We build service robots in small series and sell them through dealers to hospitals, care homes and hotels.
We need a two-armed robot with a head and hands, on a wheeled base, that fetches, carries and hands things over among patients and guests.

1. Volume: 100 robots a year.
2. Each arm carries 5 kg on the palm, both arms at once, also when stretched out.
3. The palm reaches any height from 500 to 1,650 mm above the floor, 100 mm in front of the base.
4. On the move it is no taller than 1,450 mm, so that it doesn't tower over people in beds and chairs.
5. The base is at most 550 mm wide and 650 mm long. Smaller is better, because it turns beside beds. Mass is at most 125 kg.
6. It drives at 0.8 m/s or more in clear corridors, and crosses 15 mm door sills and 1:12 ramps with its load.
7. It stops by itself before a stair, forwards and backwards.
8. It works 8 hours on one charge.
9. Staff can stop it at once by hand. Neither a stop nor a flat battery may let an arm or its load fall. With a flat battery, staff must still be able to free the arms and roll it away.
10. The hands take cups and door handles made for people. Dealers also fit other tools, so each arm needs a flange to ISO 9409-1-50-4-M6: four M6 on a 50 mm circle, pilot 31.5 mm.
11. The face turns at least 80° to either side, toward the person spoken to.
12. Dealers change the battery or an arm on site with hand tools and no hoist.
13. We assemble and wire in house, and buy parts from outside shops. We keep no large steel moulds, and two fitters build each robot.

## Design

**What the load and the reach ask for**

1. The palm is 666 mm from the shoulder axes with the arm straight. There 5 kg gives 5 × 9.81 × 0.666 = 33 Nm. The arm itself, about 7.5 kg with its centre near 0.3 m, adds 22 Nm. The shoulder must therefore hold 55 Nm.

2. A palm 100 mm in front of the base is 349 mm ahead of the shoulder. A fixed shoulder then covers 2 × √(666² − 349²) = 1,134 mm of height, and the brief asks for 1,150. Slightly longer arms would cover it, but only dead straight at both ends, with no bend left to hold a cup level. So the torso rises by 300 mm and carries the shoulder from 996 to 1,296 mm. The palm covers 429 to 1,863 mm. At 500 and 1,650 mm it is only 606 and 497 mm from the shoulder, so the elbow stays bent. The robot travels at 1,293 mm with the lift down.

**Six wheels on ramps and sills**

3. Two 150 mm hub-motor wheels sit at mid-length, with four 100 mm castors round them. Drive wheels at the rear would keep the floor at a ramp's foot without suspension, but the front corners would sweep a radius of about 450 mm, against about 325 at the tail now.

4. Fixed to the chassis, the middle wheels would hang 163 × 198 / 361 / 12 = 7 mm above the foot of a 1:12 ramp. So each drive wheel shares a rocker with its rear castor, pivoted 90 mm behind the drive axle.

5. A free rocker would leave the robot standing on its pivots, 108 mm ahead of the rear castors, and easy to tip backward. A hydraulic strut locks each rocker unless its valve is powered.

6. On a 1:12 ramp the loaded robot needs 120 × 9.81 / 12 × 0.075 = 7.4 Nm. The two hub motors give 16 Nm.

7. Battery and 12 mm steel chassis plate lie low. The tiers are 480 mm square, well under the limit, to turn beside beds. I pay for that in tipping margin. A patient who pulls on a raised hand with about 110 × 9.81 × 0.15 / 1.8 = 90 N tips it, and castors set out to the 550 mm limit add less than a quarter. So they must go out that far, which costs turning room, and the arms must also give way to a pull; how it stays up once they are pulled straight, or with their brakes closed, has still to be worked out.

**A column that rises without falling**

8. A fixed aluminium profile carries two size 15 rails, and a second profile rides on four carriages. About 27 kg of torso, head and arms plus 10 kg of load weigh 363 N. The 16 × 5 ball screw is rated for 1,000 N with a 200 W servo and a 2:1 belt.

9. A ball screw runs back under load, and a belt can break. So the screw has its own 1 Nm brake, against 363 × 0.005 / 2π = 0.29 Nm, besides the brake in the motor.

10. Two square sleeves hide the column. A hand on the motor hood could be caught under the moving one, so a pressure-sensitive strip, 11 mm high, lies on the hood below its back wall and makes the lift stop and rise again. The wall ends 30 mm above the strip, and 25 mm on the lower hard stop. That is just what a finger needs, so the wall must end higher by the tolerances and the give of the stop's rubber. Over its last 100 mm the lift sinks at 30 mm/s and stops in 30 × 0.05 + 30² / 2,000 = 2 mm. The force on a hand is to be tested. While the lift's release button is held, the drive has no power and the strip can't act, so whoever holds the button must see that no hand is on the hood. In front and at the sides the sleeve ends 546 − 458 = 88 mm above the lids, where an arm needs 120. Those walls must end level with the back one, which leaves 585 − 458 = 127 mm, and 122 on the hard stop.

**Fourteen arm joints from three modules**

11. Motors in the torso would lighten the arms, but their belts would have to cross every joint before their own. I put reducer, motor, brake and driver board in line in each joint. Three sizes serve all fourteen.

| Joint | Load's torque | Rated |
|---|---|---|
| Shoulder, A1 and A2 | 33 Nm, 55 with the arm | 60 Nm |
| Arm twist and elbow, A3 and A4 | 21 Nm at 424 mm, about 27 with 3 kg of forearm and hand at 0.2 m | 30 Nm |
| Forearm and wrist, A5 to A7 | 7 Nm at 145 mm | 10 Nm |

12. The brakes are spring-applied. The large one holds 1.2 × 100 = 120 Nm at the joint, the medium one 60 and the small one 16.

13. The wrist's two axes cross, which keeps the hand close to them. Two motors don't fit in one 56 mm barrel, so the A6 motor lies in the forearm and works the wrist through a crank and two rods. At 60° the rods are 17 mm apart, so the 22 Nm peak puts 1.3 kN on each. The eye's 9.6 mm² then sees 135 MPa, and 304 stainless steel yields at about 205. The bore's notch effect, the bush's press fit and fatigue come on top and have to be worked out; the eye may have to grow.

**Hands, head and senses**

14. Each finger has its own screw actuator in the palm. A fingertip presses with about 5 N, because the 0.6 Nm at the knuckle also bends the tip through a link. Whether that holds a full cup has to be worked out from its weight and friction. The 5 kg rests on the palm. The hand sits on the ISO flange by an adapter.

15. Two hollow geared servos turn and tilt the head. The head's cables pass through the lower one.

16. Four range sensors look down at 25° from 0.27 m and see the floor about 0.57 m beyond the front castors and 0.54 m beyond the rear ones. From 1 m/s at 1.5 m/s² the base stops in 0.33 + 0.05 = 0.38 m.

**Power, stops and cables**

17. A 48 V, 40 Ah pack gives 0.9 × 1,920 / 200 = 8.6 hours at a mean of 200 W.

18. A stop brakes the drives, then cuts their supply, and every spring brake closes. A separate 24 V pack feeds three hold-to-run buttons, for each arm and the lift, and a switch that frees the wheels.

19. A bus of supply, return and signal cable runs from board to board through the hollow joints. In the column, flat cables roll in two ducts as the torso rises.

**How the main families are made**

- Chassis, decks and brackets: laser-cut plate and folded sheet. The hole patterns locate the posts and units.
- Arm links: investment cast in A356 round a soluble core, with walls of mostly 3 mm. This gives closed, hollow, curved bodies without draft. Only seats, holes and threads are machined.
- Joint housings, shafts and tubes: turned aluminium.
- Base skirts and tier shells: 4 mm ABS, laser-cut and bent hot, so they curve one way only.
- Torso shells, lids, waist band and tail: 3 mm ABS, vacuum formed and routed, with draft. The tools are one-sided forms.
- Head shells, palms, fingers and small covers: PA12 sintered from powder, with no tools.
- Panel blocks: 20 in each robot, so the one small mould pays.
- Bought: reducers, motors, brakes, rails, screw, hub wheels, castors, struts, battery, computer, lidar and cameras.

**Order of assembly**

1. Build the joint modules aside. Press output tube and dowel into the reducer while its cup is empty, over a hollow anvil, so that no press force passes through its bearing.
2. Chassis with castors, rockers and struts, then the lower electronics, lidar deck, skirts with their cover, and the upper deck with its electronics.
3. Lift column, waist band, torso frame with both A1 modules.
4. Each arm, built from wrist to shoulder, onto its hub with six M5 screws.
5. Torso shells, collar halves, head, battery, tail cover, tier shells and lids.

**Service**

- Battery: take off the tail cover (four screws), unplug its charging lead, undo two M5 screws and slide the 12 kg pack out.
- Arm: take off collar halves and torso shells with the head in place and their two stop buttons unplugged, unplug the bus under the shoulder cover, push its contacts out of the plug so that the wires can be drawn through, and undo the six screws. The arm weighs about 7.5 kg.

**The brief, point by point**

1. 100 a year: met for the tools, as no process needs a large steel mould. The number itself isn't shown until the fitters' hours are added up.
2. 5 kg an arm: missed with catalogue reducers. The torques hold on paper, but they are about twice what catalogue reducers of these diameters are rated for. Larger ones must go in, confirmed by the supplier, and barrels, links and the 110 kg grow with them. Reducers and motors must suit the heavier arm, because 5 / (9.81 × 0.3) = 1.7 kg more uses up the shoulder's spare 5 Nm.
3. Palm height: met, 429 to 1,863 mm.
4. Travelling height: met with the lift down, 1,293 mm; missed with it up, 1,593. The controller must bar driving above 1,450 − 1,293 = 157 mm of lift, less the 25 of point 6.
5. Base: met as drawn, 485 × 558 mm over sensors and contacts; with the castors further out it must stay within 550 × 650. Mass: 110 kg by estimate as drawn, which leaves 15 kg for the larger reducers, barrels, links, castors and battery; it has to be added up again.
6. Speed: met, 1 m/s forwards with lift down and load close. With the lift raised or the load held out it keeps to 0.3 m/s, because I estimate that braking at 1.3 m/s² would tip it at full reach and height. Sills: missed from rest, where about 12 mm is the limit; 15 mm rolling is to be tested. The castors must grow to 100 × 15 / 12 = 125 mm, which takes swivel room and 25 mm of height that points 3 and 4 can spare. From rest the drive wheels need a friction of √(75² − 60²) / 60 = 0.75, which is to be tested; without it they must grow too. Ramps: to be tested, and only with lift down and hands close to the column.
7. Stairs: to be tested; the distances suffice both ways.
8. Eight hours: not shown. The calculated 8.6 rests on an estimated draw, and a pack aged to 8 / 8.6 = 93% has nothing to spare. The draw must be measured, and the pack must grow to cover ageing.
9. Stop and release: met for arms and lift, once the reducers of point 2 are in. Rolling away: the switch frees the wheels, but the push needed is to be tested. Missed for a gripped load, because the thumb's swing has no brake; it needs a self-locking servo, and the palm room for it. Two stop buttons are at the back, out of reach from the front, so a third stands on the chest. The neck has no brake, so what a nodding head can pinch has to be worked out. The struts' size needs the supplier's word.
10. Flange: met in screws, pin hole, pilot and the standard's 63 mm rim. Grip on cups and door handles: to be tested; the thumb's swing servo is smaller than catalogue ones, so the new one of point 9 must be larger.
11. Head: met, 90° each way.
12. Service: met for the battery. The arm is to be tested, because its bus contacts must come out of their plug one by one.
13. Two fitters: to be tested on the first robots.

One more limit: the wrist axes reach 60° each, but not both at once.

**What comes next**

1. Work out what paragraphs 7, 13 and 14 and points 1, 5 and 9 leave open, then draw the changes of paragraphs 7 and 10 and of points 2, 4, 6, 8 and 9, which the model below doesn't have yet.
2. Build the first robots with them and run every test named above. Release it only when these are passed.

design.py (build123d, millimetres) builds the pieces and their assembly, and ends with product, the parts list, where each made piece names the folder of its shop programs. Its other words: bodies: what moves as one, the first standing still; joins: how the copies of a body hold; joints: a tree, each at 0 in the pose drawn; stops: copies that meet at the end of a range; loops: pins that close a linkage; couples: gears, screws, belts and cables; rolls: how it runs on the floor; springs: their two ends; cables: drawn only; order: each copy with the way it comes from, and how far; show: about six seconds of the product at work; along: threaded on before the wire is fixed; yearly: how many are made in a year; spec: the ratings, loads, sizes and flows of such a product; drives: what moves each axis; tools: tool points with their payload. Part 1 of 6:

FILE: design.py
"""Zeals D1: a two-armed service robot on a wheeled base with a lifting column. Millimetres and degrees; it faces -y."""
import functools
import math
from bisect import bisect
from collections import defaultdict
from copy import deepcopy
from dataclasses import dataclass
from itertools import accumulate

from build123d import *


def polar(r, angle, centre=(0, 0)):
    return centre[0] + r * math.cos(math.radians(angle)), centre[1] + r * math.sin(math.radians(angle))


def circle_of(d, count, start=0, centre=(0, 0)):
    return [polar(d / 2, start + 360 * k / count, centre) for k in range(count)]


def corners(u, v, centre=(0, 0)):
    return [(centre[0] + i * u, centre[1] + j * v) for i in (1, -1) for j in (-1, 1)]


def pair(u, v, middle=0):
    return [(middle + u, v), (middle - u, v)]


def turned_over(spot, centre=(0, 0)):
    """Where a spot lies on the face that it meets."""
    return [(centre[0] + spot[0], centre[1] - spot[1])]


def both_sides(half):
    """A symmetric outline from its +u half."""
    return [*half, *((-p[0], *p[1:]) for p in reversed(half))]


def pressed(d):
    """A shaft for a press fit in a hole d: two IT8 tolerances larger."""
    return d + min(0.09, round(0.0226 * d ** (1 / 3), 2))


# ---------------------------------------------------------------- fits
PRESS, SLIP, BOND, LEAD = 0.05, 0.03, 0.05, 0.5      # interference of a bought bush, pilot clearance, glue line, lead-in chamfer
PRINTED = 0.3      # clearance of a seat that stays as sintered
PITCH = {2: 0.4, 2.5: 0.45, 3: 0.5, 4: 0.7, 5: 0.8, 6: 1, 8: 1.25, 10: 1.5}      # ISO metric coarse
CLEAR = {2: 2.4, 2.5: 2.9, 3: 3.4, 4: 4.5, 5: 5.5, 6: 6.6, 8: 9, 10: 11}      # ISO 273 medium
PILOT = {2.2: 1.7, 2.9: 2.3}      # for tapping screws
ROUND = 0.5523      # fullness of a section that is a true circle; 1 is nearly square

# ---------------------------------------------------------------- base
BASE, BASE_LENGTH, CORNER, PANEL = 480, 555, 50, 4
SKIRT_Z, SKIRT_TOP, SKIRT_SEAM, SKIRT_ARCH, SKIRT_REAR_Z, RIM_HOLE = 35, 234, -183, 41, 80, 6
TIER_Z, TIER_TOP, LID_TOP, LID_SEAM, LID_EDGE, FORMED = 272, 428, 458, 103, 28, 3
GREY_Z, GREY_TOP_HALF, GREY_LOW_HALF = 166, 210, 165
BASE_CAMERA_Z, SONAR_Z, SONAR_Y, SONAR = 202, 331, -98, (52, 27)
CAMERA, CAMERA_HOLES = (86, 22, 22), 45      # face and depth; two M3 at the back
CHASSIS, CHASSIS_Z, CHASSIS_TOP = 460, 125, 137
DECK, DECK_Z, DECK_TOP, UPPER_Z, UPPER_TOP = 470, 208, 214, 276, 286
WHEEL_D, WHEEL_W, TRACK, AXLE_D = 150, 44, 380, 16
CASTOR_X, CASTOR_Y, CASTOR_D, CASTOR_RISE, CASTOR_TRAIL, CASTOR_POSE = 162, 163, 100, 25, 20, (125, 0, -147, 0)
# On each side a rocker carries the drive wheel and the rear castor, so that all six wheels keep their load on a ramp or a 20 mm sill (8.5 degrees of its 9.7).
# The drive wheels carry 470 N, and push the castors up 12 mm from rest; a higher sill is taken rolling, at 0.3 m/s
ROCKER_X, ROCKER_W, ROCKER_T, PIVOT_Y, PIVOT_D, REAR_CASTOR_Y, WHEEL_ARCH = 144, 40, 10, 90, 12, 198, 118
ROCKER_Z, AXLE_BLOCK_Z, ROCKER_SCREWS, BUFFER = 100, 60, [(0, 24), (0, 66)], (20, 8)
BUFFERS = [(0, -4, ROCKER_Z), (-22, 152, ROCKER_Z + ROCKER_T)]
LUG_T, LUG_X, LUG_SCREWS = 12, 27.1, (PIVOT_Y - 3, PIVOT_Y + 21)
ARM_HALF, ARM_FOOT, ARM_TOP, ARM_SCREWS = 24, (132, 166), 140, pair(15, 157)
# A strut locks each rocker unless it is powered, so that the robot stands on its rear castors and not on the pivots; open, it is a damper
STRUT_Y, STRUT_Z, STRUT_EYE, STRUT_PIN, STRUT_STROKE = (-48, 142), 158, 10, 8, (-12, 16)
STRUT_X = CASTOR_X - LUG_T / 2 - STRUT_EYE / 2
STRUT_LUG_X, STRUT_SCREWS = STRUT_X - STRUT_EYE / 2 - LUG_T / 2, (STRUT_Y[0] - 12, STRUT_Y[0] + 12)
# Four range sensors look out of the lidar slot at the floor, two to the front and two to the rear, about 0.6 m beyond the castors and outside their tracks
EDGE_DIP, EDGE_EAR, EDGE_SENSORS = 25, 17, [(*spot, turn) for spot, turn in zip(corners(138, 178), (10, 170, -10, 190))]
BATTERY, BATTERY_Y, BATTERY_Z, BATTERY_EAR, TRAY_T, TRAY_HALF = (160, 300, 150), -8, 50, 98, 3, 86
TAIL_HALF, TAIL_Z, TAIL_TOP, TAIL_FLANGE, TAIL_FLANGE_T, BAY_HALF = 100, 43, 208, 20, 3.2, 112
SLOT_POST, TRUNK_AT, TRUNK_D, LIDAR_Y = (163, 124), (186, 198), 30, -112
POST_SLOT, COVER_STUD = (32, 18), [(201, -138)]
LID_SCREWS = [(x, y) for y in (-172, 5, 172) for x in (175, -175)]
DECK_POSTS = [*corners(205, 95), *pair(110, -210), *pair(122, 212)]
TRAY_SCREWS = [spot for y in (10, 130, 190) for spot in pair(102, y)]
TAIL_SCREWS = corners(BAY_HALF + 14, 38, (0, 168))
BLOCK, BLOCK_SCREW, HIGH_BLOCKS, LOW_BLOCKS, TIER_BLOCKS = (30, 16), 217, (165, 165), (85, 140), (160, 160)      # the bonded blocks of the panels
POWER_BOARD, POWER_AT, POWER_HOLES, SPACER_L = (150, 90), (0, -72), [*corners(69, 39), *pair(18, -4)], 8
POWER_SCREWS = [(POWER_AT[0] + x, POWER_AT[1] + y) for x, y in POWER_HOLES]
CHASSIS_HOLE, CHASSIS_WAYS, BATTERY_PLUG_Z, SOCKET_SCREWS = 12, [(40, -214), *pair(110, -16)], 176, pair(29, BATTERY_Y - 13)
FAN_AT = (70, 201)
FAN_HOLES = corners(25, 25, FAN_AT)[1:3]

# ---------------------------------------------------------------- lift: y counts from the column's axis
COLUMN_Y, STROKE = 6, 300
OVERRUN, LIMIT_RUN = 5, 3      # from each end of the stroke to its hard stop, and to its limit switch
INNER_SLEEVE, INNER_WALL, INNER_TOP, OUTER_SLEEVE, OUTER_WALL, OUTER_Z = 106, 2, 915, 116, 3, 546
HOOD_HALF, HOOD_BACK, HOOD_TOP = 54, 170, 544
STRIP, STRIP_HOLE = (84, 12, 11), (35, 60)      # the pressure-sensitive strip on the hood, and where its wires leave it
FINGER_GAP, CAP_PLAY = STRIP[2] + 30, 0.8      # from the hood up to the outer sleeve's back wall, 30 above the strip (ISO 13854 asks 25); round the sleeve's cap
FOOT_Z, FOOT_TOP, MAST_TOP, MAST, MAST_BACK, PROFILE_WALL = 377, 392, 922 - OVERRUN, (100, 80), 51, 10
RAIL_X, RAIL_Z, RAIL_LENGTH, RAIL_PITCH, CARRIAGE_Z, CARRIAGE_HOLES = 22, 457, 460, 60, (500, 580), 13      # size 15 profile rail
RAM_Z, RAM_TOP, RAM_BACK, NUT_PLATE_Z, SCREW_Y, SCREW_LEAD = 465, 925, 13, 453, -24, 5
BELT_Z, BELT_W, BELT_T, BELT_CENTRES, PULLEYS = 362, 9, 2.5, 139.4, (50, 25)      # HTD 405-5M on 32 and 16 teeth
ROLLER_D, ROLLER_X, ROLLER_Y, ROLLER_THROW = 24, 14, 75, 2.5      # the roller bends the belt by 35 degrees, so its throw takes up or gives 1.5 of belt

# ---------------------------------------------------------------- torso and head: y counts from the column's axis
CAP_TOP, TORSO_PLATE_TOP, NECK_PLATE_Z, NECK_PLATE_TOP, SHOULDER_PLATE = 937, 947, 1040, 1046, (67, 79)
BAND_Z, BAND_TOP, TORSO_TOP, SEAM = 680, 764, 1078, 0.6
SOCKET_Z, SOCKET_X, SOCKET_D, SOCKET_BLEND = 987, 125, 114, 6
HATCH_HALF, HATCH_Z, HATCH_TOP = 59, 828, 900
VENT_Z = 906
BIB_HALF, BIB_Z, BIB_T, BIB_SCREW_Z, BIB_SEATS, BIB_LEAN, CHEST_CAMERA = 54, 986, 3, 997, (107, 112.8), 19, (-83, 1057)
NECK_D, NECK_Z, NECK_TOP, TILT_Z = 80, 1072, 1122, 1155
SERVO_D, SERVO_L, SERVO_BACK_CIRCLE, SERVO_OUT_CIRCLE = 48, 37, 38, 22
HEAD_Y, HEAD_WALL, CAP_Z, CROWN_D, HEIGHT = -8, 2, 1221, 88, 1293
EYE_X, EYE_Z, EYE, EYE_RIM, NOSE_Y, NOSE_Z, NOSE_D, EAR_Z, EAR_D, VISOR_Z = 40, 1189, (12, 38), 1.5, -100, 1159, 23, 1191, 38, 1238
# Rows of a sculpted body: z, centre x, centre y, half width, half depth, fullness and, where it leans, the section's tilt.
CHEST = [(744, 0, 0, 116, 115, 0.88), (800, 0, 0, 117.5, 118.5, 0.88), (860, 0, 0, 118, 120, 0.88), (920, 0, 0, 116, 118, 0.86), (985, 0, 0, 106, 108, 0.79),
         (1025, 0, 0, 96, 94, 0.72), (1055, 0, 0, 86, 77, 0.65), (1070, 0, 0, 81, 65, 0.62), (TORSO_TOP, 0, 0, 73, 53, 0.62)]
BACK = [(*row[:4], depth, full) for row, (depth, full) in zip(CHEST, ((129, 0.9), (133, 0.9), (134, 0.9), (131, 0.9), (115, 0.86), (97, 0.82), (78, 0.79), (65, 0.78), (53, 0.78)))]
BAND = [(BAND_Z, 0, 7, 94, 99, 0.89), (684, 0, 7, 104, 109, 0.89), (696, 0, 7, 111, 117, 0.89), (720, 0, 7, 114, 120.5, 0.89), (BAND_TOP + 12, 0, 7, 116.5, 124.5, 0.89)]
HEAD = [(1107, 0, HEAD_Y, 40, 38, 0.6), (1113, 0, HEAD_Y, 58, 55, 0.62), (1127, 0, HEAD_Y, 77, 73, 0.66), (1146, 0, HEAD_Y, 89, 84, 0.68), (1170, 0, HEAD_Y, 95, 89, 0.69),
        (1205, 0, HEAD_Y, 96, 90, 0.69), (1240, 0, HEAD_Y, 95, 89, 0.69), (1259, 0, HEAD_Y, 90, 84, 0.68), (1273, 0, HEAD_Y, 77, 72, 0.65), (1282, 0, HEAD_Y, 50, 48, 0.58)]

# ---------------------------------------------------------------- arm: each link has z along the arm and y along its pitch axis
SHOULDER_X, SHOULDER_Z, A1_FACE = 191, 996, -90
SHOULDER_YOKE_L, UPPER_ARM_L, ELBOW_OFFSET, ELBOW_YOKE_L, FOREARM_L, WRIST_YOKE_L = 142, 120, 20, 74, 185, 72
SHOULDER_D, ELBOW_D, WRIST_D, LINK_WALL, JOINT_GAP, STOCK = 92, 76, 56, 3, 0.8, 0.8
SET_SCREW_Z, ZERO_MARK = 12, (131, 139)      # beside the seams of A3 and A5
HUB_D, HUB_L = 80, 18
A6_Z, A6_FACE, CRANK, CROSS_HALF, FORK_GAP, FORK_Z, FORK_R = 104, -26.5, 17, 32.5, (-39, 33.5), 138, 20
FORK_CORNER, FORK_BEVEL = 24, (28, 0.11, 0.2)      # the bevel starts at this x, which falls so much with y and with z
COIL_Y, COIL_END, ROD_WASHER, TRUNNION_SHIM = 31, (8.5, 14), 1, 0.5      # the bus coils round A6 under the upper cheek, and ends in the cross at this x and z
FLANGE_D, FLANGE_L, ADAPTER_D, ADAPTER_L, CUFF_BORE = 63, 14, 71, 14, 36
TOOL_CIRCLE, TOOL_PILOT = 50, 31.5      # ISO 9409-1-50-4-M6
SOCKET_PITCH = 1      # the tool socket's thread is M8x1, IEC 61076-2-104
SHOULDER_NECK = [(-60, 0, 0, 42, 30, 0.6), (-50, 0, 0, 37, 27.5, 0.66), (-40, 0, 0, 35, 27, 0.7), (-22, 0, 0, 38, 27, 0.74)]
SHOULDER_YOKE = [(0, 0, 0, 46.5, 60, 0.86), (25, 0, 0, 45.5, 58, 0.82), (55, 0, 0, 43.5, 51, 0.7), (85, 0, 0, 41.5, 43.5, 0.6), (115, 0, 0, 40.5, 40.5, ROUND), (SHOULDER_YOKE_L + STOCK, 0, 0, 40, 40, ROUND)]
UPPER_ARM = [(JOINT_GAP, 0, 0, 40, 40, ROUND), (35, 0, 0, 39.5, 39, ROUND), (62, 0, 0, 38.5, 37.5, ROUND), (80, -3, 0, 37, 34, 0.62), (100, -11, 0, 36.5, 31, 0.7), (119, -20, 0, 36.5, 30, 0.75)]
ELBOW_YOKE = [(0, 0, 0, 42, 57, 0.88, 16), (22, 7, 0, 40.5, 54, 0.8, 13), (48, 15, 0, 37.5, 44, 0.64, 6), (ELBOW_YOKE_L + STOCK, ELBOW_OFFSET, 0, 35, 35, ROUND, 0)]
FOREARM = [(JOINT_GAP, 0, 0, 35, 35, ROUND), (40, 0, -0.5, 35, 38, 0.59), (90, 0, -2, 35.5, 44, 0.68), (135, 0, -2, 34.5, 46.5, 0.7), (170, 0, -1.5, 32, 47, 0.76), (208, 0, -1.5, 29, 46.5, 0.8)]
WRIST_YOKE = [(0, 0, 0, 28.5, 43, 0.86), (20, 0, 0, 25.5, 41, 0.78), (40, 0, 0, 23, 37, 0.68), (58, 0, 0, 28, 33, 0.58), (WRIST_YOKE_L + STOCK, 0, 0, 31.5, 31.5, ROUND)]
LEFT, RIGHT = 1, -1
POSE = {LEFT: (43, 72, 79, -113, 68, -2, -18), RIGHT: (-42, -72, 102, -113, 107, 2, 17)}
# The controller also ties the cross wrist's axes together, |A7| + |A6| / 2 at most 61, which keeps the wrist yoke 1 off the forearm's cheeks
ARM_RANGE = [(-175, 175), (-105, 105), (-175, 175), (-140, 60), (-175, 175), (-60, 60), (-60, 60)]      # the controller's limits


@dataclass(frozen=True)
class Size:
    """A joint module along z: its output face is z = 0, and reducer, motor and board follow toward -z"""
    name: str
    d: float      # reducer and flange
    hub: float
    hub_l: float
    gear: float      # length of the reducer
    body: float
    mount: tuple      # thread, count, bolt circle and screw length of the flange
    output: tuple      # thread, count and bolt circle of the hub
    pilot: float
    motor: tuple      # stator, rotor, length of the stack
    winding: float      # how far the windings stand out at each end of the stack
    bearing: tuple      # number, bore, outside, width
    nose: float      # the shaft under the seal
    tube: float
    brake: float
    plug: tuple      # a side-entry bus plug, mated: its back and its mouth along x, its middle along y, width and height
    dowels: tuple      # lengths at the flange and at the hub; each is as thick as the screws beside it
    ratio: int
    torque: tuple      # rated and peak at the joint, N m
    speed: int

    tail = property(lambda m: m.bearing[1] - 1)      # the shaft under the brake's hub
    stub = property(lambda m: m.nose - 1)      # and under the wave generator
    tip_z = property(lambda m: -m.hub_l - 0.6)      # the shaft's end in the reducer
    tube_seal = property(lambda m: m.tube + 3)
    lip = property(lambda m: 2 * m.mount[0])
    ring_z = property(lambda m: -m.lip - 0.5)
    flange_z = property(lambda m: -m.gear - 3)
    race_z = property(lambda m: -m.gear - 2.5)      # the front bearing's shoulder
    boss_z = property(lambda m: m.race_z - m.bearing[3])
    stator_z = property(lambda m: m.boss_z - MOTOR_AIR)
    bell_z = property(lambda m: m.stator_z - m.motor[2] - MOTOR_AIR)
    groove = property(lambda m: (m.motor[0] - 2, m.motor[1] + 2))      # for the end windings, round each bearing's boss
    brake_z = property(lambda m: m.bell_z - m.winding - BELL_FLOOR)
    register = property(lambda m: m.body - 2.4)      # centres the brake in the end bell
    back_z = property(lambda m: m.brake_z - m.brake)
    track_z = property(lambda m: m.back_z - 2.6)      # the face of both encoder rings
    rings = property(lambda m: (m.tube + 7, m.tube + 7.6, m.bearing[1] + 10))      # the output ring, and the motor ring's bore and rim round it
    board_z = property(lambda m: m.track_z - READ_GAP - CHIP)
    plug_z = property(lambda m: m.board_z - PCB - m.plug[4] / 2)
    loop_z = property(lambda m: m.board_z - PCB - m.plug[4] - 0.6)
    mount_holes = property(lambda m: circle_of(m.mount[2], m.mount[1], 90 + 180 / m.mount[1]))
    output_holes = property(lambda m: circle_of(m.output[2], m.output[1], 180 / m.output[1]))
    mount_pin = property(lambda m: (0, -m.mount[2] / 2))
    output_pin = property(lambda m: polar(m.output[2] / 2, 360 / m.output[1]))
    brake_holes = property(lambda m: circle_of(m.body - 9, 3, 30))
    board_holes = property(lambda m: circle_of(m.body - 8, 3))
    board_pins = property(lambda m: circle_of(m.body - 5, 2, 135))
    lead_way = property(lambda m: (4 - m.body / 2, 0))
    phase_pads = property(lambda m: [(m.lead_way[0], y) for y in (-2.6, 0, 2.6)])
    brake_pads = property(lambda m: [polar(step, 123, polar(m.body / 2 - 4, 213)) for step in (-1, 1)])
    button_pads = property(lambda m: [(x, -y) for x, y in m.brake_pads])


RACE, PCB, LEAD_SLEEVE = 5, 1.6, 3.5      # width of the wrist's 688 bearings, thickness of the boards, sleeve round the motor's leads
CHIP, READ_GAP, FLAT = 0.9, 0.7, 0.4      # height of the encoder chips, air over them, depth of the motor shaft's flats
MOTOR_AIR, BELL_FLOOR, END_SHIM, SEAL_RAMP = 0.5, 4, 0.2, 1.4      # air round windings and magnets; metal under the brake; shim of the rear bearing; 20 degree lead-in for the seal
TUBE_SEAL_W = 2.5      # the seal in the shaft's tip, which runs on the output tube
BOARD_PIN, BOARD_TURN = 1.5, 60      # the board's dowels; end bell, brake and board are turned so far, which brings the inlet plug in line with its cable
LARGE = Size("Large", 78, 62, 13, 23, 64, (3, 8, 71, 25), (5, 6, 46), 24, (60, 35, 18), 3, (6803, 17, 26, 5), 20, 12, 8, (-6.4, 14, 17.5, 18.6, 7.4), (24, 12), 100, (60, 120), 180)
MEDIUM = Size("Medium", 64, 48, 11, 21, 50, (3, 6, 57, 22), (4, 6, 36), 20, (46, 28, 14), 3, (6802, 15, 24, 5), 17, 10, 8, (-6.4, 14, 14.2, 15.6, 7.4), (22, 10), 100, (30, 60), 220)
SMALL = Size("Small", 50, 36, 9, 18, 38, (2.5, 4, 44, 20), (3, 4, 26), 16, (35, 20, 12), 2.5, (6701, 12, 18, 4), 14, 8, 6, (-2.5, 9, 10.2, 10, 5), (20, 8), 80, (10, 22), 220)
# Pitch joints: module, half width of the barrel, web of the driven ear, its cap's seat, bore and diameter, and the end of the idle ear.
SHOULDER_JOINT, ELBOW_JOINT, WRIST_JOINT = (LARGE, 28, 8, 55.5, 57, 62, 36), (MEDIUM, 28, 6, 51, 50, 60, 41), (SMALL, 22, 5, 38, 33, 41, 29)
COVER_END = 88
FLOOR, EAR_RING, WRIST_EAR_RING = 6, 85, 58

# ---------------------------------------------------------------- hand (the right one): z to the fingertips, y to its back, x to the thumb
PALM = [(0, 0, 0, 31, 31, ROUND), (14, 0, 0, 28, 27, ROUND), (26, 0, -1, 32, 23, 0.66), (48, 0, -2, 37.5, 20, 0.82), (78, 0, -2, 38.5, 16.5, 0.92), (100, 0, -1, 38, 13.5, 0.95), (111, 0, 0, 37.5, 10, 0.95)]
PHALANX = [(-12, 0, -1, 7.7, 11, 0.84), (8, 0, -1, 7.7, 10.5, 0.82), (24, 0, -0.3, 8.2, 9.2, 0.68), (48, 0, 0, 8.2, 8.8, 0.72)]
FINGER_X, KNUCKLE_Z, PHALANX_L, TIP_L, SHORT_TIP_L = (27, 9, -9, -27), 104, 36, 40, 28
ANCHOR, TIP_PIN, ROD_PIN, PIN_D, LINK_T = (4.5, 3.2), (-5, 3.2), (-6.5, 4.8), 2, 1.5      # (y, z) from the knuckle or middle joint
ACTUATOR_D, ACTUATOR_Z, ACTUATOR_TOP = 11, 60, 91
THUMB_AT, THUMB_REACH, THUMB_L, THUMB_SWING, THUMB_LEAN = (17, -8, 46), 26, 61, -12, 30


# ================================================================ features
# A spot is a place across an axis: (y, z) for "x", (x, z) for "y", (x, y) for "z". Holes run from their mouth a to b.
ADD, CUT, KEEP = Mode.ADD, Mode.SUBTRACT, Mode.INTERSECT
CENTRE = ((0, 0),)
FEATURES = []      # the feature tree of what was last built, which the machine programs follow


def point(axis, spot, w):
    u, v = spot
    return Vector({"x": (w, u, v), "y": (u, w, v), "z": (u, v, w)}[axis])


def across(axis, w):
    return {"x": Plane.YZ.offset(w), "y": Plane.XZ.offset(-w), "z": Plane.XY.offset(w)}[axis]


def pull(sketch, a, b, axis="z", mode=ADD):
    return extrude(across(axis, min(a, b)) * sketch, abs(b - a), dir=point(axis, (0, 0), 1), mode=mode)


def rounds(d, a, b, spots=CENTRE, axis="z", mode=ADD, bore=0):
    with BuildSketch() as sketch:
        with Locations(*spots):
            Circle(d / 2)
            if bore:
                Circle(bore / 2, mode=CUT)
    return pull(sketch.sketch, a, b, axis, mode)


def oblong(size, a, b, spots=CENTRE, axis="z", mode=ADD):
    with BuildSketch() as sketch:
        with Locations(*spots):
            SlotOverall(max(size), min(size), rotation=90 * (size[1] > size[0]))
    return pull(sketch.sketch, a, b, axis, mode)


def outline(points, blend=fillet):
    """A polygon; a third number rounds (or chamfers) that corner."""
    with BuildSketch() as sketch:
        with BuildLine():
            Polyline(*(p[:2] for p in points), close=True)
        make_face()
        for p in points:
            if len(p) > 2 and p[2]:
                blend(sketch.vertices().sort_by_distance((*p[:2], 0))[0], p[2])
    return sketch.sketch


def prism(points, a, b, axis="z", mode=ADD):
    return pull(outline(points), a, b, axis, mode)


def block(u0, u1, v0, v1, a, b, r=0, axis="z", mode=ADD):
    return prism([(u0, v0, r), (u1, v0, r), (u1, v1, r), (u0, v1, r)], a, b, axis, mode)


def spun(profile, axis="z", spot=(0, 0), mode=ADD, blend=chamfer):
    """A body of revolution from (diameter, place along the axis, chamfer)."""
    way, out = point(axis, (0, 0), 1), point(axis, polar(1, 20), 0)
    plane = Plane(point(axis, spot, 0), x_dir=out, z_dir=out.cross(way))
    return revolve(plane * outline([(p[0] / 2, *p[1:]) for p in profile], blend), Axis(plane.origin, way), mode=mode)


def turned(profile):
    FEATURES.append(dict(kind="turned", section=outline([(p[0] / 2, *p[1:]) for p in profile], chamfer)))
    spun(profile)


def note(kind, d, a, b, spots, axis, **more):
    FEATURES.extend(dict(kind=kind, d=d, at=point(axis, s, a), way=point(axis, (0, 0), math.copysign(1, b - a)), depth=abs(b - a), **more) for s in spots)


def holes(d, a, b, spots=CENTRE, axis="z", kind="through"):
    """kind: "through" is drilled, "pocket" milled with a flat floor, "reamed" a dowel or guide hole."""
    note(kind, d, a, b, spots, axis)
    rounds(d, a, b, spots, axis, CUT)


def tapped(m, a, b, spots=CENTRE, axis="z", through=False):
    note("tapped", m, a, b, spots, axis, through=through)
    rounds(m, a, b, spots, axis, CUT)
    if not through:
        rounds(m - PITCH[m], b, b + math.copysign(2 * PITCH[m], b - a), spots, axis, CUT)


def seat(d, a, b, spot=(0, 0), axis="z", lead=LEAD, through=False):
    """A fine bore (IT7) with its lead-in."""
    note("seat", d, a, b, [spot], axis, lead=lead, through=through)
    step = math.copysign(lead, b - a)
    spun([(0, a), *[(d + 2 * lead, a)] * (lead > 0), (d, a + step), (d, b), (0, b)], axis, spot, CUT)


def grooved(d, bore, a, b):
    """A ring groove about z, milled into a face."""
    note("pocket", d, a, b, CENTRE, "z", bore=bore)
    rounds(d, a, b, mode=CUT, bore=bore)


def faced(u0, u1, v0, v1, a, b, axis):
    """A milled flat, groove or end face, from a down to b; the cutter runs out at both ends of its longer side."""
    FEATURES.append(dict(kind="face", at=point(axis, (u0, v0), a), to=point(axis, (u1, v1), a), way=point(axis, (0, 0), math.copysign(1, b - a)), depth=abs(b - a)))
    block(u0, u1, v0, v1, a, b, axis=axis, mode=CUT)


def radial(d, r, depth, z, angles, kind="through", sink=0, pitch=0):
    """Holes toward the z axis from radius r; sink: the diameter of a countersink; pitch: of a fine thread."""
    for angle in angles:
        mouth = Plane((*polar(r, angle), z), z_dir=(*polar(-1, angle), 0))
        FEATURES.append(dict(kind=kind, d=d, at=mouth.origin, way=mouth.z_dir, depth=depth, through=True, sink=sink, pitch=pitch, jig=True))
        with Locations(mouth):
            Cylinder(d / 2, depth, align=(Align.CENTER, Align.CENTER, Align.MIN), mode=CUT)
            if sink:
                Cone(sink / 2, 0, sink / 2, align=(Align.CENTER, Align.CENTER, Align.MIN), mode=CUT)


def blank(part):
    """Marks what the laser, saw or forming tool gives; the features after it are machined."""
    FEATURES.append(dict(kind="blank", shape=part.part))


def cast(outer, room):
    """A casting: its outer body less the room that the core leaves."""
    FEATURES.append(dict(kind="cast", outer=deepcopy(outer), room=deepcopy(room)))
    add(outer)
    add(room, mode=CUT)


def folded(path, t, r, a, b, axis="z"):
    """Sheet of thickness t along a middle line, with inside bend radius r."""
    FEATURES.append(dict(kind="folded", path=path, t=t, r=r, axis=axis))
    ways = [(Vector(q) - Vector(p)).normalized() for p, q in zip(path, path[1:])]
    faces = []
    for side in (1, -1):
        face = []
        for p, before, after in zip(path, [ways[0], *ways], [*ways, ways[-1]]):
            out = Vector(0, 0, side).cross(before + after) * (t / 2 / (1 + before.dot(after)))
            turn = side * before.cross(after).Z
            face.append((p[0] + out.X, p[1] + out.Y, 0 if abs(turn) < 1e-6 else r if turn > 0 else r + t))
        faces.append(face)
    prism(faces[0] + faces[1][::-1], a, b, axis)


# ================================================================ sculpted bodies
def section(z, x, y, a, b, full, tilt=0, draft=0):
    lean = math.tan(math.radians(draft)) * b * full
    quarter = [(a, 0), (a - lean, b * full), (a * full, b), (0, b)]
    arcs = [Edge.make_bezier(*[(i * u, j * v) for u, v in quarter][::i * j]) for i, j in ((1, 1), (-1, 1), (-1, -1), (1, -1))]
    return Wire(arcs).moved(Pos(x, y, z) * Rot(0, tilt, 0))


def even(rows, count):
    """Rows at even steps, on curves that pass through the given ones and never overshoot them."""
    steps = [math.hypot(b[0] - a[0], max(abs(v - u) for u, v in zip(a[1:5], b[1:5]))) for a, b in zip(rows, rows[1:])]
    rates = [[(v - u) / h for u, v in zip(a, b)] for a, b, h in zip(rows, rows[1:], steps)]
    slopes = [rates[0], *([2 * p * q / (p + q) if p * q > 0 else 0 for p, q in zip(a, b)] for a, b in zip(rates, rates[1:])), rates[-1]]
    run = [0, *accumulate(steps)]
    for i in range(count):
        s = i * run[-1] / (count - 1)
        k = min(bisect(run, s), len(steps)) - 1
        t, h = (s - run[k]) / steps[k], steps[k]
        yield [(1 + 2 * t) * (1 - t) ** 2 * a + t * (1 - t) ** 2 * h * p + t * t * (3 - 2 * t) * b + t * t * (t - 1) * h * q for a, b, p, q in zip(rows[k], rows[k + 1], slopes[k], slopes[k + 1])]


def inward(rows, wall):
    """The same rows, a wall further in along the surface's normal."""
    for k, row in enumerate(rows):
        before, after = rows[max(k - 1, 0)], rows[min(k + 1, len(rows) - 1)]
        slope_a, slope_b = ((after[i] - before[i]) / (after[0] - before[0]) for i in (3, 4))
        mean = (slope_a + slope_b) / 2
        rise = wall * mean ** 3 / math.hypot(1, mean) ** 3
        a, b = (row[i] + rise * s - wall * math.hypot(1, s) for i, s in ((3, slope_a), (4, slope_b)))
        yield [row[0] + rise, *row[1:3], a, b, ROUND + (row[5] - ROUND) * (row[3] + row[4]) / (a + b), *row[6:]]


def skin(rows, wall=0, draft=0):
    """A smooth solid along z through rows; with wall, the room inside it."""
    return Solid.make_loft([section(*row, draft=draft) for row in inward(list(even(rows, 2 * len(rows) + 4)), wall)])


def yoke_skin(rows, wall=0):
    """A fork's outer body: a loft that starts in half a turn of its own first section about the pitch axis."""
    rows = list(inward(list(even(rows, 12)), wall))
    rows[0][0] = 0
    wires = [section(*row) for row in rows]
    trunk = Solid.make_loft(wires)
    crown = [Face.revolve(edge, 180, Axis.Y) for edge in wires[0].edges() if edge.center().X > 0]
    return Solid(Shell([*crown, *trunk.faces().sort_by_distance((0, 0, 0))[1:]])).fix()


@functools.cache
def chest_skin(front, wall=0):
    """The trunk as its front or its back is shaped; either is used on its -y side."""
    with BuildPart() as body:
        add(skin(CHEST if front else BACK, wall, draft=3))      # sides and roof have draft
        roof = TORSO_TOP - 1 - wall
        prism([(20, roof + 1), (-100, roof - 5), (-100, roof + 30), (20, roof + 30)], -120, 120, "x", CUT)
    return body.part


def torso_skin(front, wall=0, reach=SOCKET_X):
    """The trunk with both shoulder collars."""
    rim, flare = SOCKET_D + 2.08 * (FORMED - wall), 0.54
    with BuildPart() as body:
        add(chest_skin(front, wall))
        for side in (LEFT, RIGHT):
            spun([(0, side * 58), (rim + flare * (SOCKET_X - 58), side * 58), (rim + flare * (SOCKET_X - reach), side * reach), (0, side * reach)], "x", (0, SOCKET_Z))
        fillet(body.faces().filter_by(GeomType.CONE).edges().filter_by(GeomType.BSPLINE), SOCKET_BLEND + wall)
    return body.part


@functools.cache
def head_skin(wall=0):
    return skin(HEAD, wall)


def arm_frames(side):
    """Where links 0 (the torso's mount) to 7 lie."""
    q = POSE[side]
    steps = [Pos(side * SHOULDER_X, COLUMN_Y, SHOULDER_Z) * Rot(0, 90 * side, 0), Rot(0, 0, q[0]), Rot(0, q[1], 0), Pos(0, 0, SHOULDER_YOKE_L) * Rot(0, 0, q[2]),
             Pos(-ELBOW_OFFSET, 0, UPPER_ARM_L) * Rot(0, q[3], 0), Pos(ELBOW_OFFSET, 0, ELBOW_YOKE_L) * Rot(0, 0, q[4]),
             Pos(0, 0, FOREARM_L) * Rot(0, q[5], 0), Rot(0, 0, -90 * side) * Rot(0, q[6], 0)]
    return list(accumulate(steps, lambda a, b: a * b))


# ================================================================ standard parts
def make_screw(standard, d, length):
    key = {2: 1.5, 2.5: 2, 3: 2.5, 4: 3, 5: 4, 6: 5, 8: 6, 10: 8}.get(d, 2) * (1 if standard == "ISO4762" else 0.75)
    shank = [(0, -length), (d, -length, 0.12 * d)]
    with BuildPart() as screw:
        if standard == "ISO4762":
            head, top = {2: 3.8, 2.5: 4.5, 3: 5.5, 4: 7, 5: 8.5, 6: 10, 8: 13, 10: 16}[d], d
            spun([*shank, (d, 0), (head, 0), (head, top, 0.08 * d), (0, top)])
        elif standard == "ISO7380":
            top = 0.55 * d
            spun([*shank, (d, 0), (1.9 * d, 0), (1.9 * d, 0.08 * d), (1.55 * d, 0.34 * d), (d, top), (0, top)])
        elif standard == "ISO10642":
            top = 0
            spun([*shank, (d, -0.62 * d), (2.24 * d, 0), (0, 0)])
        elif standard == "ISO4026":
            top, key = 0, d / 2
            spun([*shank, (d, 0), (0, 0)])
        else:
            top, key = 0.83 * d, 0.6 * d
            spun([(0, -length), (0.2 * d, -length), (d, 0.8 * d - length), (d, 0), (1.9 * d, 0), (1.9 * d, 0.48 * d), (1.25 * d, top), (0, top)])
        with BuildSketch(Plane.XY.offset(top)):
            RegularPolygon(key / 2, 6, major_radius=False)
        extrude(amount=-0.4 * d, mode=CUT)
    return screw.part


def make_blanking_screw(m, length):
    with BuildPart() as screw:
        spun([(0, -length), (m, -length, LEAD), (m, 0), (0, 0)])
        note("thread", m, 0, -length, CENTRE, "z")
        block(-0.3, 0.3, -0.3 * m, 0.3 * m, -1, 0, mode=CUT)
    return screw.part


def make_dowel(d, length):
    with BuildPart() as pin:
        spun([(0, 0), (d, 0, 0.1 * d), (d, length, 0.1 * d), (0, length)])
    return pin.part


def make_ring(d, bore, a, b):
    with BuildPart() as ring:
        rounds(d, a, b, bore=bore)
    return ring.part


def make_shoulder_screw(m, length, shoulder):
    d, head, top = m + 0.95, 2 * m, shoulder + 1.5
    with BuildPart() as screw:
        spun([(0, -length), (m, -length, 0.4), (m, 0), (d, 0), (d, shoulder), (head, shoulder), (head, top, 0.3), (0, top)])
        note("thread", m, 0, -length, CENTRE, "z")
        with BuildSketch(Plane.XY.offset(top)):
            RegularPolygon(1.5, 6, major_radius=False)
        extrude(amount=-2, mode=CUT)
    return screw.part


def flatted_bore(d, a, b):
    """For a bonded shaft with one flat."""
    with BuildSketch() as bore:
        Circle((d + BOND) / 2)
        with Locations((d - FLAT + BOND, 0)):
            Rectangle(d, d, mode=CUT)
    pull(bore.sketch, a, b, mode=CUT)


def make_race(bore, outside, width, inner):
    split = bore + 0.36 * (outside - bore)
    return make_ring(split, bore, 0, width) if inner else make_ring(outside, split + 0.1, 0, width)


# ================================================================ joint modules
def make_circular_spline(m):
    """The reducer's fixed ring, with the outer race of its crossed roller bearing."""
    race = (m.ring_z - m.hub_l) / 2
    with BuildPart() as ring:
        spun([(m.d - 0.1, m.ring_z, 0.3), (m.d - 0.1, -m.gear), (m.hub - 2, -m.gear), (m.hub - 2, 1.8 - m.gear), (m.hub - 4.8, 1.8 - m.gear), (m.hub - 4.8, -m.hub_l - 0.1), (m.hub + 0.1, -m.hub_l - 0.1),
              (m.hub + 0.1, race - 1.5), (m.hub + 3.1, race), (m.hub + 0.1, race + 1.5), (m.hub + 0.1, m.ring_z)])
        holes(CLEAR[m.mount[0]], m.ring_z, -m.gear, m.mount_holes)
        holes(m.mount[0] - 0.01, m.ring_z, -m.gear, [m.mount_pin], kind="reamed")
    return ring.part


def make_flexspline(m):
    race = (m.ring_z - m.hub_l) / 2
    with BuildPart() as cup:
        spun([(m.pilot, 0), (m.hub, 0, 0.3), (m.hub, race + 1.5), (m.hub + 3, race), (m.hub, race - 1.5), (m.hub, -m.hub_l), (m.hub - 5, -m.hub_l), (m.hub - 5, 2 - m.gear), (m.hub - 6.2, 2 - m.gear),
              (m.hub - 6.2, -m.hub_l), (m.tube + 1, -m.hub_l), (m.tube + 1, -5), (m.pilot, -5)])
        tapped(m.output[0], 0, 2 - m.hub_l, m.output_holes, through=True)
        holes(m.output[0] - 0.01, 0, -m.dowels[1] / 2, [m.output_pin], kind="reamed")
    return cup.part


def make_wave_generator(m):
    with BuildPart() as generator:
        rounds(m.hub - 6.4, 2 - m.gear, -m.hub_l - 0.6)
        flatted_bore(m.stub, -m.gear, 0)
        rounds(m.nose + 0.2, -m.gear, 1.8 + SEAL_RAMP - m.gear, mode=CUT)
    return generator.part


def make_motor_housing(m):
    """The stator seats on its back iron only. The front bearing's ring stays tight to 65 K above the room."""
    spigot, race, end, bore = m.hub - 2 - SLIP, m.bearing[2] - 0.02, m.bell_z - 3.5, m.motor[0] + BOND
    with BuildPart() as housing:
        turned([(m.nose + 6, 1.5 - m.gear, 0.3), (spigot, 1.5 - m.gear, 0.3), (spigot, -m.gear), (m.d - 2 * SLIP, -m.gear, 0.3), (m.d - 2 * SLIP, m.flange_z, 0.3), (m.body, m.flange_z), (m.body, end),
                (m.motor[0] + 0.6, end, 0.3), (m.motor[0] + 0.6, m.bell_z + 0.5), (bore, m.bell_z + 1), (bore, m.stator_z), (m.groove[0] - 4, m.stator_z), (m.groove[0] - 4, m.boss_z), (race, m.boss_z, 0.3),
                (race, m.race_z), (race - 2.5, m.race_z), (race - 2.5, -1.5 - m.gear), (m.nose + 6, -1.5 - m.gear)])
        grooved(*m.groove, m.stator_z, m.boss_z + m.winding)
        holes(CLEAR[m.mount[0]], -m.gear, m.flange_z, m.mount_holes)
        holes(m.mount[0], -m.gear, m.flange_z, [m.mount_pin], kind="reamed")
    return housing.part


def make_motor_shaft(m):
    """Wave generator and brake hub slide onto flats and are bonded, so that no press force passes through a bearing."""
    journal, tip, shoulder, end = m.bearing[1] + 0.01, m.tip_z, 1.8 + SEAL_RAMP - m.gear, m.back_z - 0.8
    with BuildPart() as shaft:
        turned([(m.tube_seal, tip, 0.2), (m.stub, tip, 0.3), (m.stub, shoulder), (m.nose, shoulder - SEAL_RAMP), (m.nose, m.race_z), (journal, m.race_z), (journal, m.bell_z - m.bearing[3]),
                (m.tail, m.bell_z - m.bearing[3] - 0.8), (m.tail, end, 0.3), (m.tube + 1, end), (m.tube + 1, tip - TUBE_SEAL_W), (m.tube_seal, tip - TUBE_SEAL_W)])
        for d, a, b in ((m.stub, shoulder, tip + 2), (m.tail, end - 2, m.brake_z - 0.5)):
            faced(-12, 12, a, b, d / 2 + 0.1, d / 2 - FLAT, "x")
    return shaft.part


def make_output_tube(m):
    """Pilots the next link, guards the cable and brings the output angle back to the board."""
    end = m.track_z - 0.6
    with BuildPart() as tube:
        turned([(m.tube - 2, 3, 0.8), (m.pilot - SLIP, 3, LEAD), (m.pilot - SLIP, 0), (pressed(m.pilot), -0.3), (pressed(m.pilot), -5, LEAD), (m.tube, -5), (m.tube, end, 0.3), (m.tube - 2, end, 0.4)])
    return tube.part


def make_end_bell(m):
    """Its lip takes the wave generator's thrust toward the board, as the housing's shoulder does toward the reducer."""
    spigot, race, lip, rim = pressed(m.motor[0] + 0.6), m.bearing[2] + 0.02, m.bell_z - m.bearing[3] - END_SHIM, m.brake_z - 1.5
    with BuildPart() as bell:
        turned([(race, m.bell_z, 0.3), (spigot, m.bell_z, LEAD), (spigot, m.bell_z - 3.5), (m.body, m.bell_z - 3.5), (m.body, rim), (m.register, rim, 0.3), (m.register, m.brake_z),
                (race - 2.5, m.brake_z), (race - 2.5, lip), (race, lip)])
        tapped(2, m.bell_z, m.brake_z, m.brake_holes, through=True)
        holes(LEAD_SLEEVE, m.bell_z, m.brake_z, [m.lead_way])
        grooved(*m.groove, m.bell_z, m.bell_z - m.winding)
    return bell.part


def make_stator(m):
    d, rotor, length = m.motor
    with BuildPart() as stator:
        rounds(d, m.stator_z, m.stator_z - length, bore=rotor + 1)
        with BuildSketch(Plane.XY.offset(m.stator_z)):
            with PolarLocations(rotor / 2, 12):
                Rectangle(d - rotor - 6, 1.2)
        extrude(amount=-length, mode=CUT)
        for z, way in ((m.stator_z, 1), (m.stator_z - length, -1)):      # potted end windings
            rounds(m.groove[0] - 2 * MOTOR_AIR, z, z + way * m.winding, bore=m.groove[1] + 2 * MOTOR_AIR)
    return stator.part


def make_rotor(m):
    """Its magnets are as long as the stack, and its sleeve spaces the bearings' inner rings."""
    bore, sleeve, d, end = m.bearing[1] + 0.01 + BOND, m.bearing[1] + 2, m.motor[1], m.stator_z - m.motor[2]
    with BuildPart() as rotor:
        spun([(bore, m.boss_z), (sleeve, m.boss_z), (sleeve, m.stator_z), (d, m.stator_z), (d, end), (sleeve, end), (sleeve, m.bell_z), (bore, m.bell_z)])
    return rotor.part


def make_brake_body(m):
    """Its spigot centres it, and its own screws clamp it to the end bell, metal on metal."""
    bore, step = m.bearing[1] + 5, m.brake_z - 1.7
    with BuildPart() as brake:
        spun([(bore, m.brake_z), (m.register - SLIP, m.brake_z, 0.3), (m.register - SLIP, step), (m.body, step), (m.body, m.back_z), (bore, m.back_z)])
        rounds(m.body - 14, m.brake_z - 1, m.brake_z - 2.7, mode=CUT)
        holes(CLEAR[2], m.back_z, m.brake_z, m.brake_holes)
        holes(4.2, m.back_z, m.back_z + 2, m.brake_holes, kind="pocket")
        tapped(2, m.back_z, m.brake_z, m.board_holes, through=True)
        holes(BOARD_PIN - 0.01, m.back_z, m.board_z - PCB + 10, m.board_pins, kind="reamed")
        oblong((3.4, 8), m.back_z, m.brake_z, [m.lead_way], mode=CUT)
    return brake.part


def make_brake_disc(m):
    with BuildPart() as disc:
        rounds(m.bearing[1] + 4, m.brake_z - 0.5, m.back_z + 1.5)
        rounds(m.body - 15, m.brake_z - 1.1, m.brake_z - 2.6)
        flatted_bore(m.tail, m.back_z, m.bell_z)
    return disc.part


def make_motor_ring(m):
    """A magnet track in a steel cup, which shields it from the output ring inside it."""
    _, bore, rim = m.rings
    hub, z = m.tail + BOND, m.back_z
    with BuildPart() as ring:
        spun([(hub, z + 1.5), (m.tail + 2, z + 1.5), (m.tail + 2, z - 0.3), (rim, z - 0.3), (rim, m.track_z), (bore, m.track_z), (bore, z - 0.8), (hub, z - 0.8)])
    return ring.part


def make_bus_plug(m):
    """A side-entry header with its plug in it: the wires leave along the board, which lies at z = 0."""
    back, mouth, _, width, height = m.plug
    with BuildPart() as plug:
        block(back, 6.5, -width / 2, width / 2, 0, -height)
        block(6.5, mouth, 1 - width / 2, width / 2 - 1, -0.3, -height)
        if m is not SMALL:
            block(2, mouth - 1, -1.7, 1.7, -height, -height - 3.4)      # thumb latch
    return plug.part


def make_driver_board(m):
    with BuildPart() as board:
        rounds(m.body, 0, PCB, bore=m.tube - 1)
        holes(CLEAR[2], PCB, 0, m.board_holes)
        holes(BOARD_PIN + SLIP, PCB, 0, [(x, -y) for x, y in m.board_pins])
        if m is not SMALL:
            holes(3, PCB, 0, [(1.7, side * m.plug[2] + end * (m.plug[3] / 2 - 5.45)) for side in (1, -1) for end in (1, -1)])      # Micro-Fit pegs
    return board.part


# ================================================================ arm links
def barrel_room(joint, spot=(0, 0), axis="y"):
    m, half = joint[:2]
    rounds(m.d - 2 * STOCK, -half - 5, half - m.lip - STOCK, [spot], axis)
    rounds(m.hub + 1 - 2 * STOCK, 0, half + 5, [spot], axis)


def barrel_seat(joint, spot=(0, 0), axis="y", hands=(1,)):
    """The module goes in hub first and is dowelled and screwed to the lip; the idle ear's bush follows it. A barrel that is turned over for the other arm has a dowel hole for each."""
    m, half = joint[:2]
    seat(m.d + 1, -half, 8 - half, spot, axis)
    seat(m.d, 8 - half, half - m.lip, spot, axis, lead=0.2)
    holes(m.hub + 1, half - m.lip, half + 0.5, [spot], axis, "pocket")
    tapped(m.mount[0], half, half - m.lip, [(spot[0] + u, spot[1] + v) for u, v in m.mount_holes], axis, through=True)
    holes(m.mount[0], half, half - m.lip, [(spot[0], spot[1] - hand * m.mount_pin[1]) for hand in hands], axis, "reamed")

def roll_seat_room(m, set_screws=(180,)):
    """Leaves a web for a module whose hub looks out of the link's near end, and a boss for each set screw."""
    rounds(120, -m.flange_z - 4, -m.flange_z + 6, mode=CUT)
    for angle in set_screws:
        block(0, polar(60, angle)[0], -5, 5, 7, -m.flange_z, mode=CUT)
    rounds(m.d - 2 * STOCK, -15, -m.flange_z - STOCK)
    rounds(m.body + 1, 0, -m.flange_z + 8)


def roll_seat(m, radius, set_screws=(180,)):
    seat(m.d, 7, -m.flange_z)
    tapped(m.mount[0], -m.flange_z, -m.flange_z + 6, m.mount_holes, through=True)
    holes(m.mount[0], -m.flange_z, -m.flange_z + 6, turned_over(m.mount_pin), kind="reamed")
    radial(4, radius + 0.2, radius - m.d / 2 + 1, SET_SCREW_Z, set_screws, "tapped")


def yoke_room(rows, joint, crotch, crotch_wall, access, length, bore):
    m, half, web, cap_y, cap_bore, _, ear = joint
    gap, end = half + 1, [(rows[-1][1], 0)]
    add(yoke_skin(rows, LINK_WALL))
    prism(crotch_wall, -gap - LINK_WALL, gap + LINK_WALL, "y", CUT)
    rounds(m.hub + 1, gap, half + 0.5 + web, axis="y", mode=CUT)
    rounds(200 if m is SMALL else 2 * rows[0][3] + 2, -gap, -90, axis="y", mode=CUT)
    rounds(300, cap_y - 5, 90, axis="y", mode=CUT)
    rounds(300, length - FLOOR, length + 20, mode=CUT)
    prism(crotch, -gap, gap, "y")
    rounds(m.hub, half + 0.5 - STOCK, gap + 1, axis="y", mode=CUT)
    rounds(cap_bore, cap_y - 6, cap_y + 15, axis="y")
    rounds(m.pilot - 2 * STOCK, 0, cap_y, axis="y")
    rounds(m.d + 1.2 - 2 * STOCK, -ear - 15, 0, axis="y")
    rounds(access, 0, length - FLOOR - 1, end)
    rounds(bore - 2 * STOCK, 0, length + 15, end)


def yoke_seats(joint, length, end, bore):
    m, half, web, _, _, _, ear = joint
    face = half + 0.5
    seat(m.d + 1.25, -ear, -half, axis="y", through=True)
    holes(m.hub + 1, face - STOCK - 0.5, face, axis="y", kind="pocket")
    seat(m.pilot, face, face + web + 0.5, axis="y", through=True)
    holes(CLEAR[m.output[0]], face, face + web, m.output_holes, "y")
    holes(m.output[0], face, face + web, turned_over(m.output_pin), "y", "reamed")
    holes(90, length + STOCK + 0.5, length, [end], kind="pocket")
    seat(bore, length, length - FLOOR - 0.5, end, through=True)


def make_shoulder_hub():
    with BuildPart() as hub:
        turned([(LARGE.pilot, 0, LEAD), (HUB_D - SLIP, 0, LEAD), (HUB_D - SLIP, HUB_L, 1), (60, HUB_L, LEAD), (60, 8), (LARGE.pilot, 8, LEAD)])
        holes(CLEAR[5], 0, 8, LARGE.output_holes)
        holes(LARGE.output[0], 0, 8, [LARGE.output_pin], kind="reamed")
        radial(5, HUB_D / 2, 10.5, 10, range(0, 360, 60), "tapped")
    return hub.part


def make_shoulder_link():
    half, mouth, floor = SHOULDER_JOINT[1], A1_FACE + 2, A1_FACE + HUB_L
    with BuildPart() as outer:
        rounds(SHOULDER_D, -half, half, axis="y")
        add(skin(SHOULDER_NECK))
        spun([(0, mouth), (SHOULDER_D, mouth), (SHOULDER_D, -59, 10), (57, -48.5), (0, -48.5)], blend=fillet)
    with BuildPart() as room:
        spun([(0, mouth - 5), (HUB_D - 2 * STOCK, mouth - 5), (HUB_D - 2 * STOCK, floor - STOCK), (HUB_D - 5, floor - STOCK), (HUB_D - 5, floor + 3), (HUB_D + 3, floor + 5), (HUB_D + 3, -62), (47, -50), (47, -46), (0, -46)])
        block(-18, 18, -18, 4, -50, -30, 5)
        rounds(SHOULDER_D - 8, -17, 1, axis="y")
        barrel_room(SHOULDER_JOINT)
    with BuildPart() as link:
        cast(outer.part, room.part)
        barrel_seat(SHOULDER_JOINT)
        seat(HUB_D, mouth, floor)
        radial(CLEAR[5], SHOULDER_D / 2, 7, A1_FACE + 10, range(0, 360, 60), sink=12)
    return link.part


# Between a fork's ears: the open room, the far side of the wall round it, and the hole for the driver
SHOULDER_CROTCH = both_sides([(60, -60), (60, 125), (25, 58, 15)]), both_sides([(62, -62), (62, 135), (23, 61, 15)]), 46
ELBOW_CROTCH = [(-60, -56), (-60, 58), (-12, 58, 8), (0, 46, 8), (70, 46), (70, -56)], [(-62, -58), (-62, 61), (-11, 61, 8), (1.5, 49, 8), (72, 49), (72, -58)], 34
WRIST_CROTCH = both_sides([(42, -42), (42, 55)]), both_sides([(44, -44), (44, 58)]), 16
EAR_STRAP = both_sides([(31, 20), (22, 78, 6)])
COVER_SCREW_Y, COVER_SCREW_Z = -32.7, -43.8
COVER_MAGNET = [(0, 68)]


def cover_zone(inset=0, mode=CUT):
    gap = SHOULDER_JOINT[1] + 1
    prism(both_sides([(75, -70), (36 - inset, COVER_END - inset, 28 - inset)]), -gap - inset, -90, "y", mode)


def make_shoulder_yoke():
    m, half, _, cap_y, _, _, ear = SHOULDER_JOINT
    with BuildPart() as outer:
        add(yoke_skin(SHOULDER_YOKE))
        rounds(200, cap_y, 90, axis="y", mode=CUT)
        cover_zone()
        rounds(EAR_RING, -ear, -half, axis="y")
        prism(EAR_STRAP, -ear, -half, "y")
        prism([(u - SHOULDER_YOKE[-1][3], v) for u, v in ((1, -1.5), (1, 1.5), (-0.8, 0.5), (-0.8, -0.5))], *ZERO_MARK)      # A3 is zeroed by this rib
    with BuildPart() as room:
        yoke_room(SHOULDER_YOKE, SHOULDER_JOINT, *SHOULDER_CROTCH, SHOULDER_YOKE_L, MEDIUM.pilot)
        prism(both_sides([(24, 60), (41, COVER_END + LINK_WALL + 1)]), 2 - half, -90, "y", CUT)
        rounds(200, -half - 2, -90, axis="y", mode=CUT, bore=m.d + 2)
    with BuildPart() as yoke:
        cast(outer.part, room.part)
        yoke_seats(SHOULDER_JOINT, SHOULDER_YOKE_L, (0, 0), MEDIUM.pilot)
        holes(CLEAR[4], SHOULDER_YOKE_L, SHOULDER_YOKE_L - FLOOR, MEDIUM.output_holes)
        holes(MEDIUM.output[0], SHOULDER_YOKE_L, SHOULDER_YOKE_L - FLOOR, turned_over(MEDIUM.output_pin), kind="reamed")
        holes(8.1, -ear, 3 - ear, COVER_MAGNET, "y", "pocket")
        tapped(2, -EAR_RING / 2, -m.d / 2, [(0, COVER_SCREW_Y)], through=True)
    return yoke.part


def make_yoke_plug(crotch, crotch_wall, access, x):
    with BuildPart() as plug:
        prism(crotch_wall, -access, access, "y")
        prism(crotch, -access, access, "y", CUT)
        rounds(access - 0.2, 0, 100, [(x, 0)], mode=KEEP)
    return plug.part


def make_shoulder_cover():
    half, ear = SHOULDER_JOINT[1], SHOULDER_JOINT[6]
    with BuildPart() as room:
        add(yoke_skin(SHOULDER_YOKE, 1.8))
        prism([(-ear, -70), (-ear, 6), (-half - 3, 6), (-half - 3, COVER_END - 3), (-90, COVER_END - 3), (-90, 160), (90, 160), (90, -70)], -70, 70, "x", CUT)
        rounds(12, -half, -90, COVER_MAGNET, "y", CUT)
    with BuildPart() as cover:
        add(yoke_skin(SHOULDER_YOKE))
        cover_zone(0.3, KEEP)
        add(room.part, mode=CUT)
        rounds(EAR_RING + 0.8, -ear - 0.3, -half, [(0, 0.38)], "y", CUT)      # it bears only under its screw
        holes(8.2, -ear, -ear - 3, COVER_MAGNET, "y", "pocket")
        prism(both_sides([(31.5, 20), (22.5, 78.5, 6)]), -ear - 0.3, -half, "y", CUT)
        holes(CLEAR[2], -50, -40, [(0, COVER_SCREW_Y)])
        holes(4.2, -50, COVER_SCREW_Z, [(0, COVER_SCREW_Y)], kind="pocket")
    return cover.part


def make_upper_arm():
    half, elbow = ELBOW_JOINT[1], (-ELBOW_OFFSET, UPPER_ARM_L)

    def scallops(deeper):
        for side in (1, -1):
            spun([(0, side * (half - 0.2 - deeper)), (92 + deeper, side * (half - 0.2 - deeper)), (136 + deeper, side * (half + 20 - deeper)), (0, side * (half + 20))], "y", elbow, CUT)

    with BuildPart() as outer:
        add(skin(UPPER_ARM))
        scallops(0)
        rounds(ELBOW_D, -half, half, [elbow], "y")
    with BuildPart() as room:
        add(skin([(-12, *UPPER_ARM[0][1:]), *UPPER_ARM[1:]], LINK_WALL))
        scallops(LINK_WALL + 0.5)
        rounds(MEDIUM.d + 7, -50, 50, [elbow], "y", CUT)
        block(-28, 0, -18, 0, 70, 105, 5)
        barrel_room(ELBOW_JOINT, elbow)
        roll_seat_room(MEDIUM)
    with BuildPart() as arm:
        cast(outer.part, room.part)
        barrel_seat(ELBOW_JOINT, elbow)
        roll_seat(MEDIUM, UPPER_ARM[0][3])
    return arm.part


def make_elbow_yoke():
    cap_y, ear, end = ELBOW_JOINT[3], ELBOW_JOINT[6], (ELBOW_OFFSET, 0)
    with BuildPart() as outer:
        add(yoke_skin(ELBOW_YOKE))
        rounds(200, cap_y, 90, axis="y", mode=CUT)
        rounds(79, -ear, -90, axis="y", mode=CUT)
    with BuildPart() as room:
        yoke_room(ELBOW_YOKE, ELBOW_JOINT, *ELBOW_CROTCH, ELBOW_YOKE_L, SMALL.pilot)
    with BuildPart() as yoke:
        cast(outer.part, room.part)
        yoke_seats(ELBOW_JOINT, ELBOW_YOKE_L, end, SMALL.pilot)
        holes(CLEAR[3], ELBOW_YOKE_L, ELBOW_YOKE_L - FLOOR, [(end[0] + u, v) for u, v in SMALL.output_holes])
        holes(SMALL.output[0], ELBOW_YOKE_L, ELBOW_YOKE_L - FLOOR, turned_over(SMALL.output_pin, end), kind="reamed")
    return yoke.part


HATCH_SCREW_Z, HATCH_LEDGE, TRUNNION_D, TRUNNION_HEAD, TRUNNION_CAP = A6_Z - 31, -35, 14, (44.5, 47.5), (22, 1.4)


def hatch_zone(inset, a, b, mode=ADD):
    prism([(0, A6_Z - 72 + 2.7 * inset, 17 - inset), (38.3 - 1.5 * inset, A6_Z + 26.2 - inset, 25.9 - inset), (1.5 * inset - 38.3, A6_Z + 26.2 - inset, 25.9 - inset)], a, b, "y", mode)
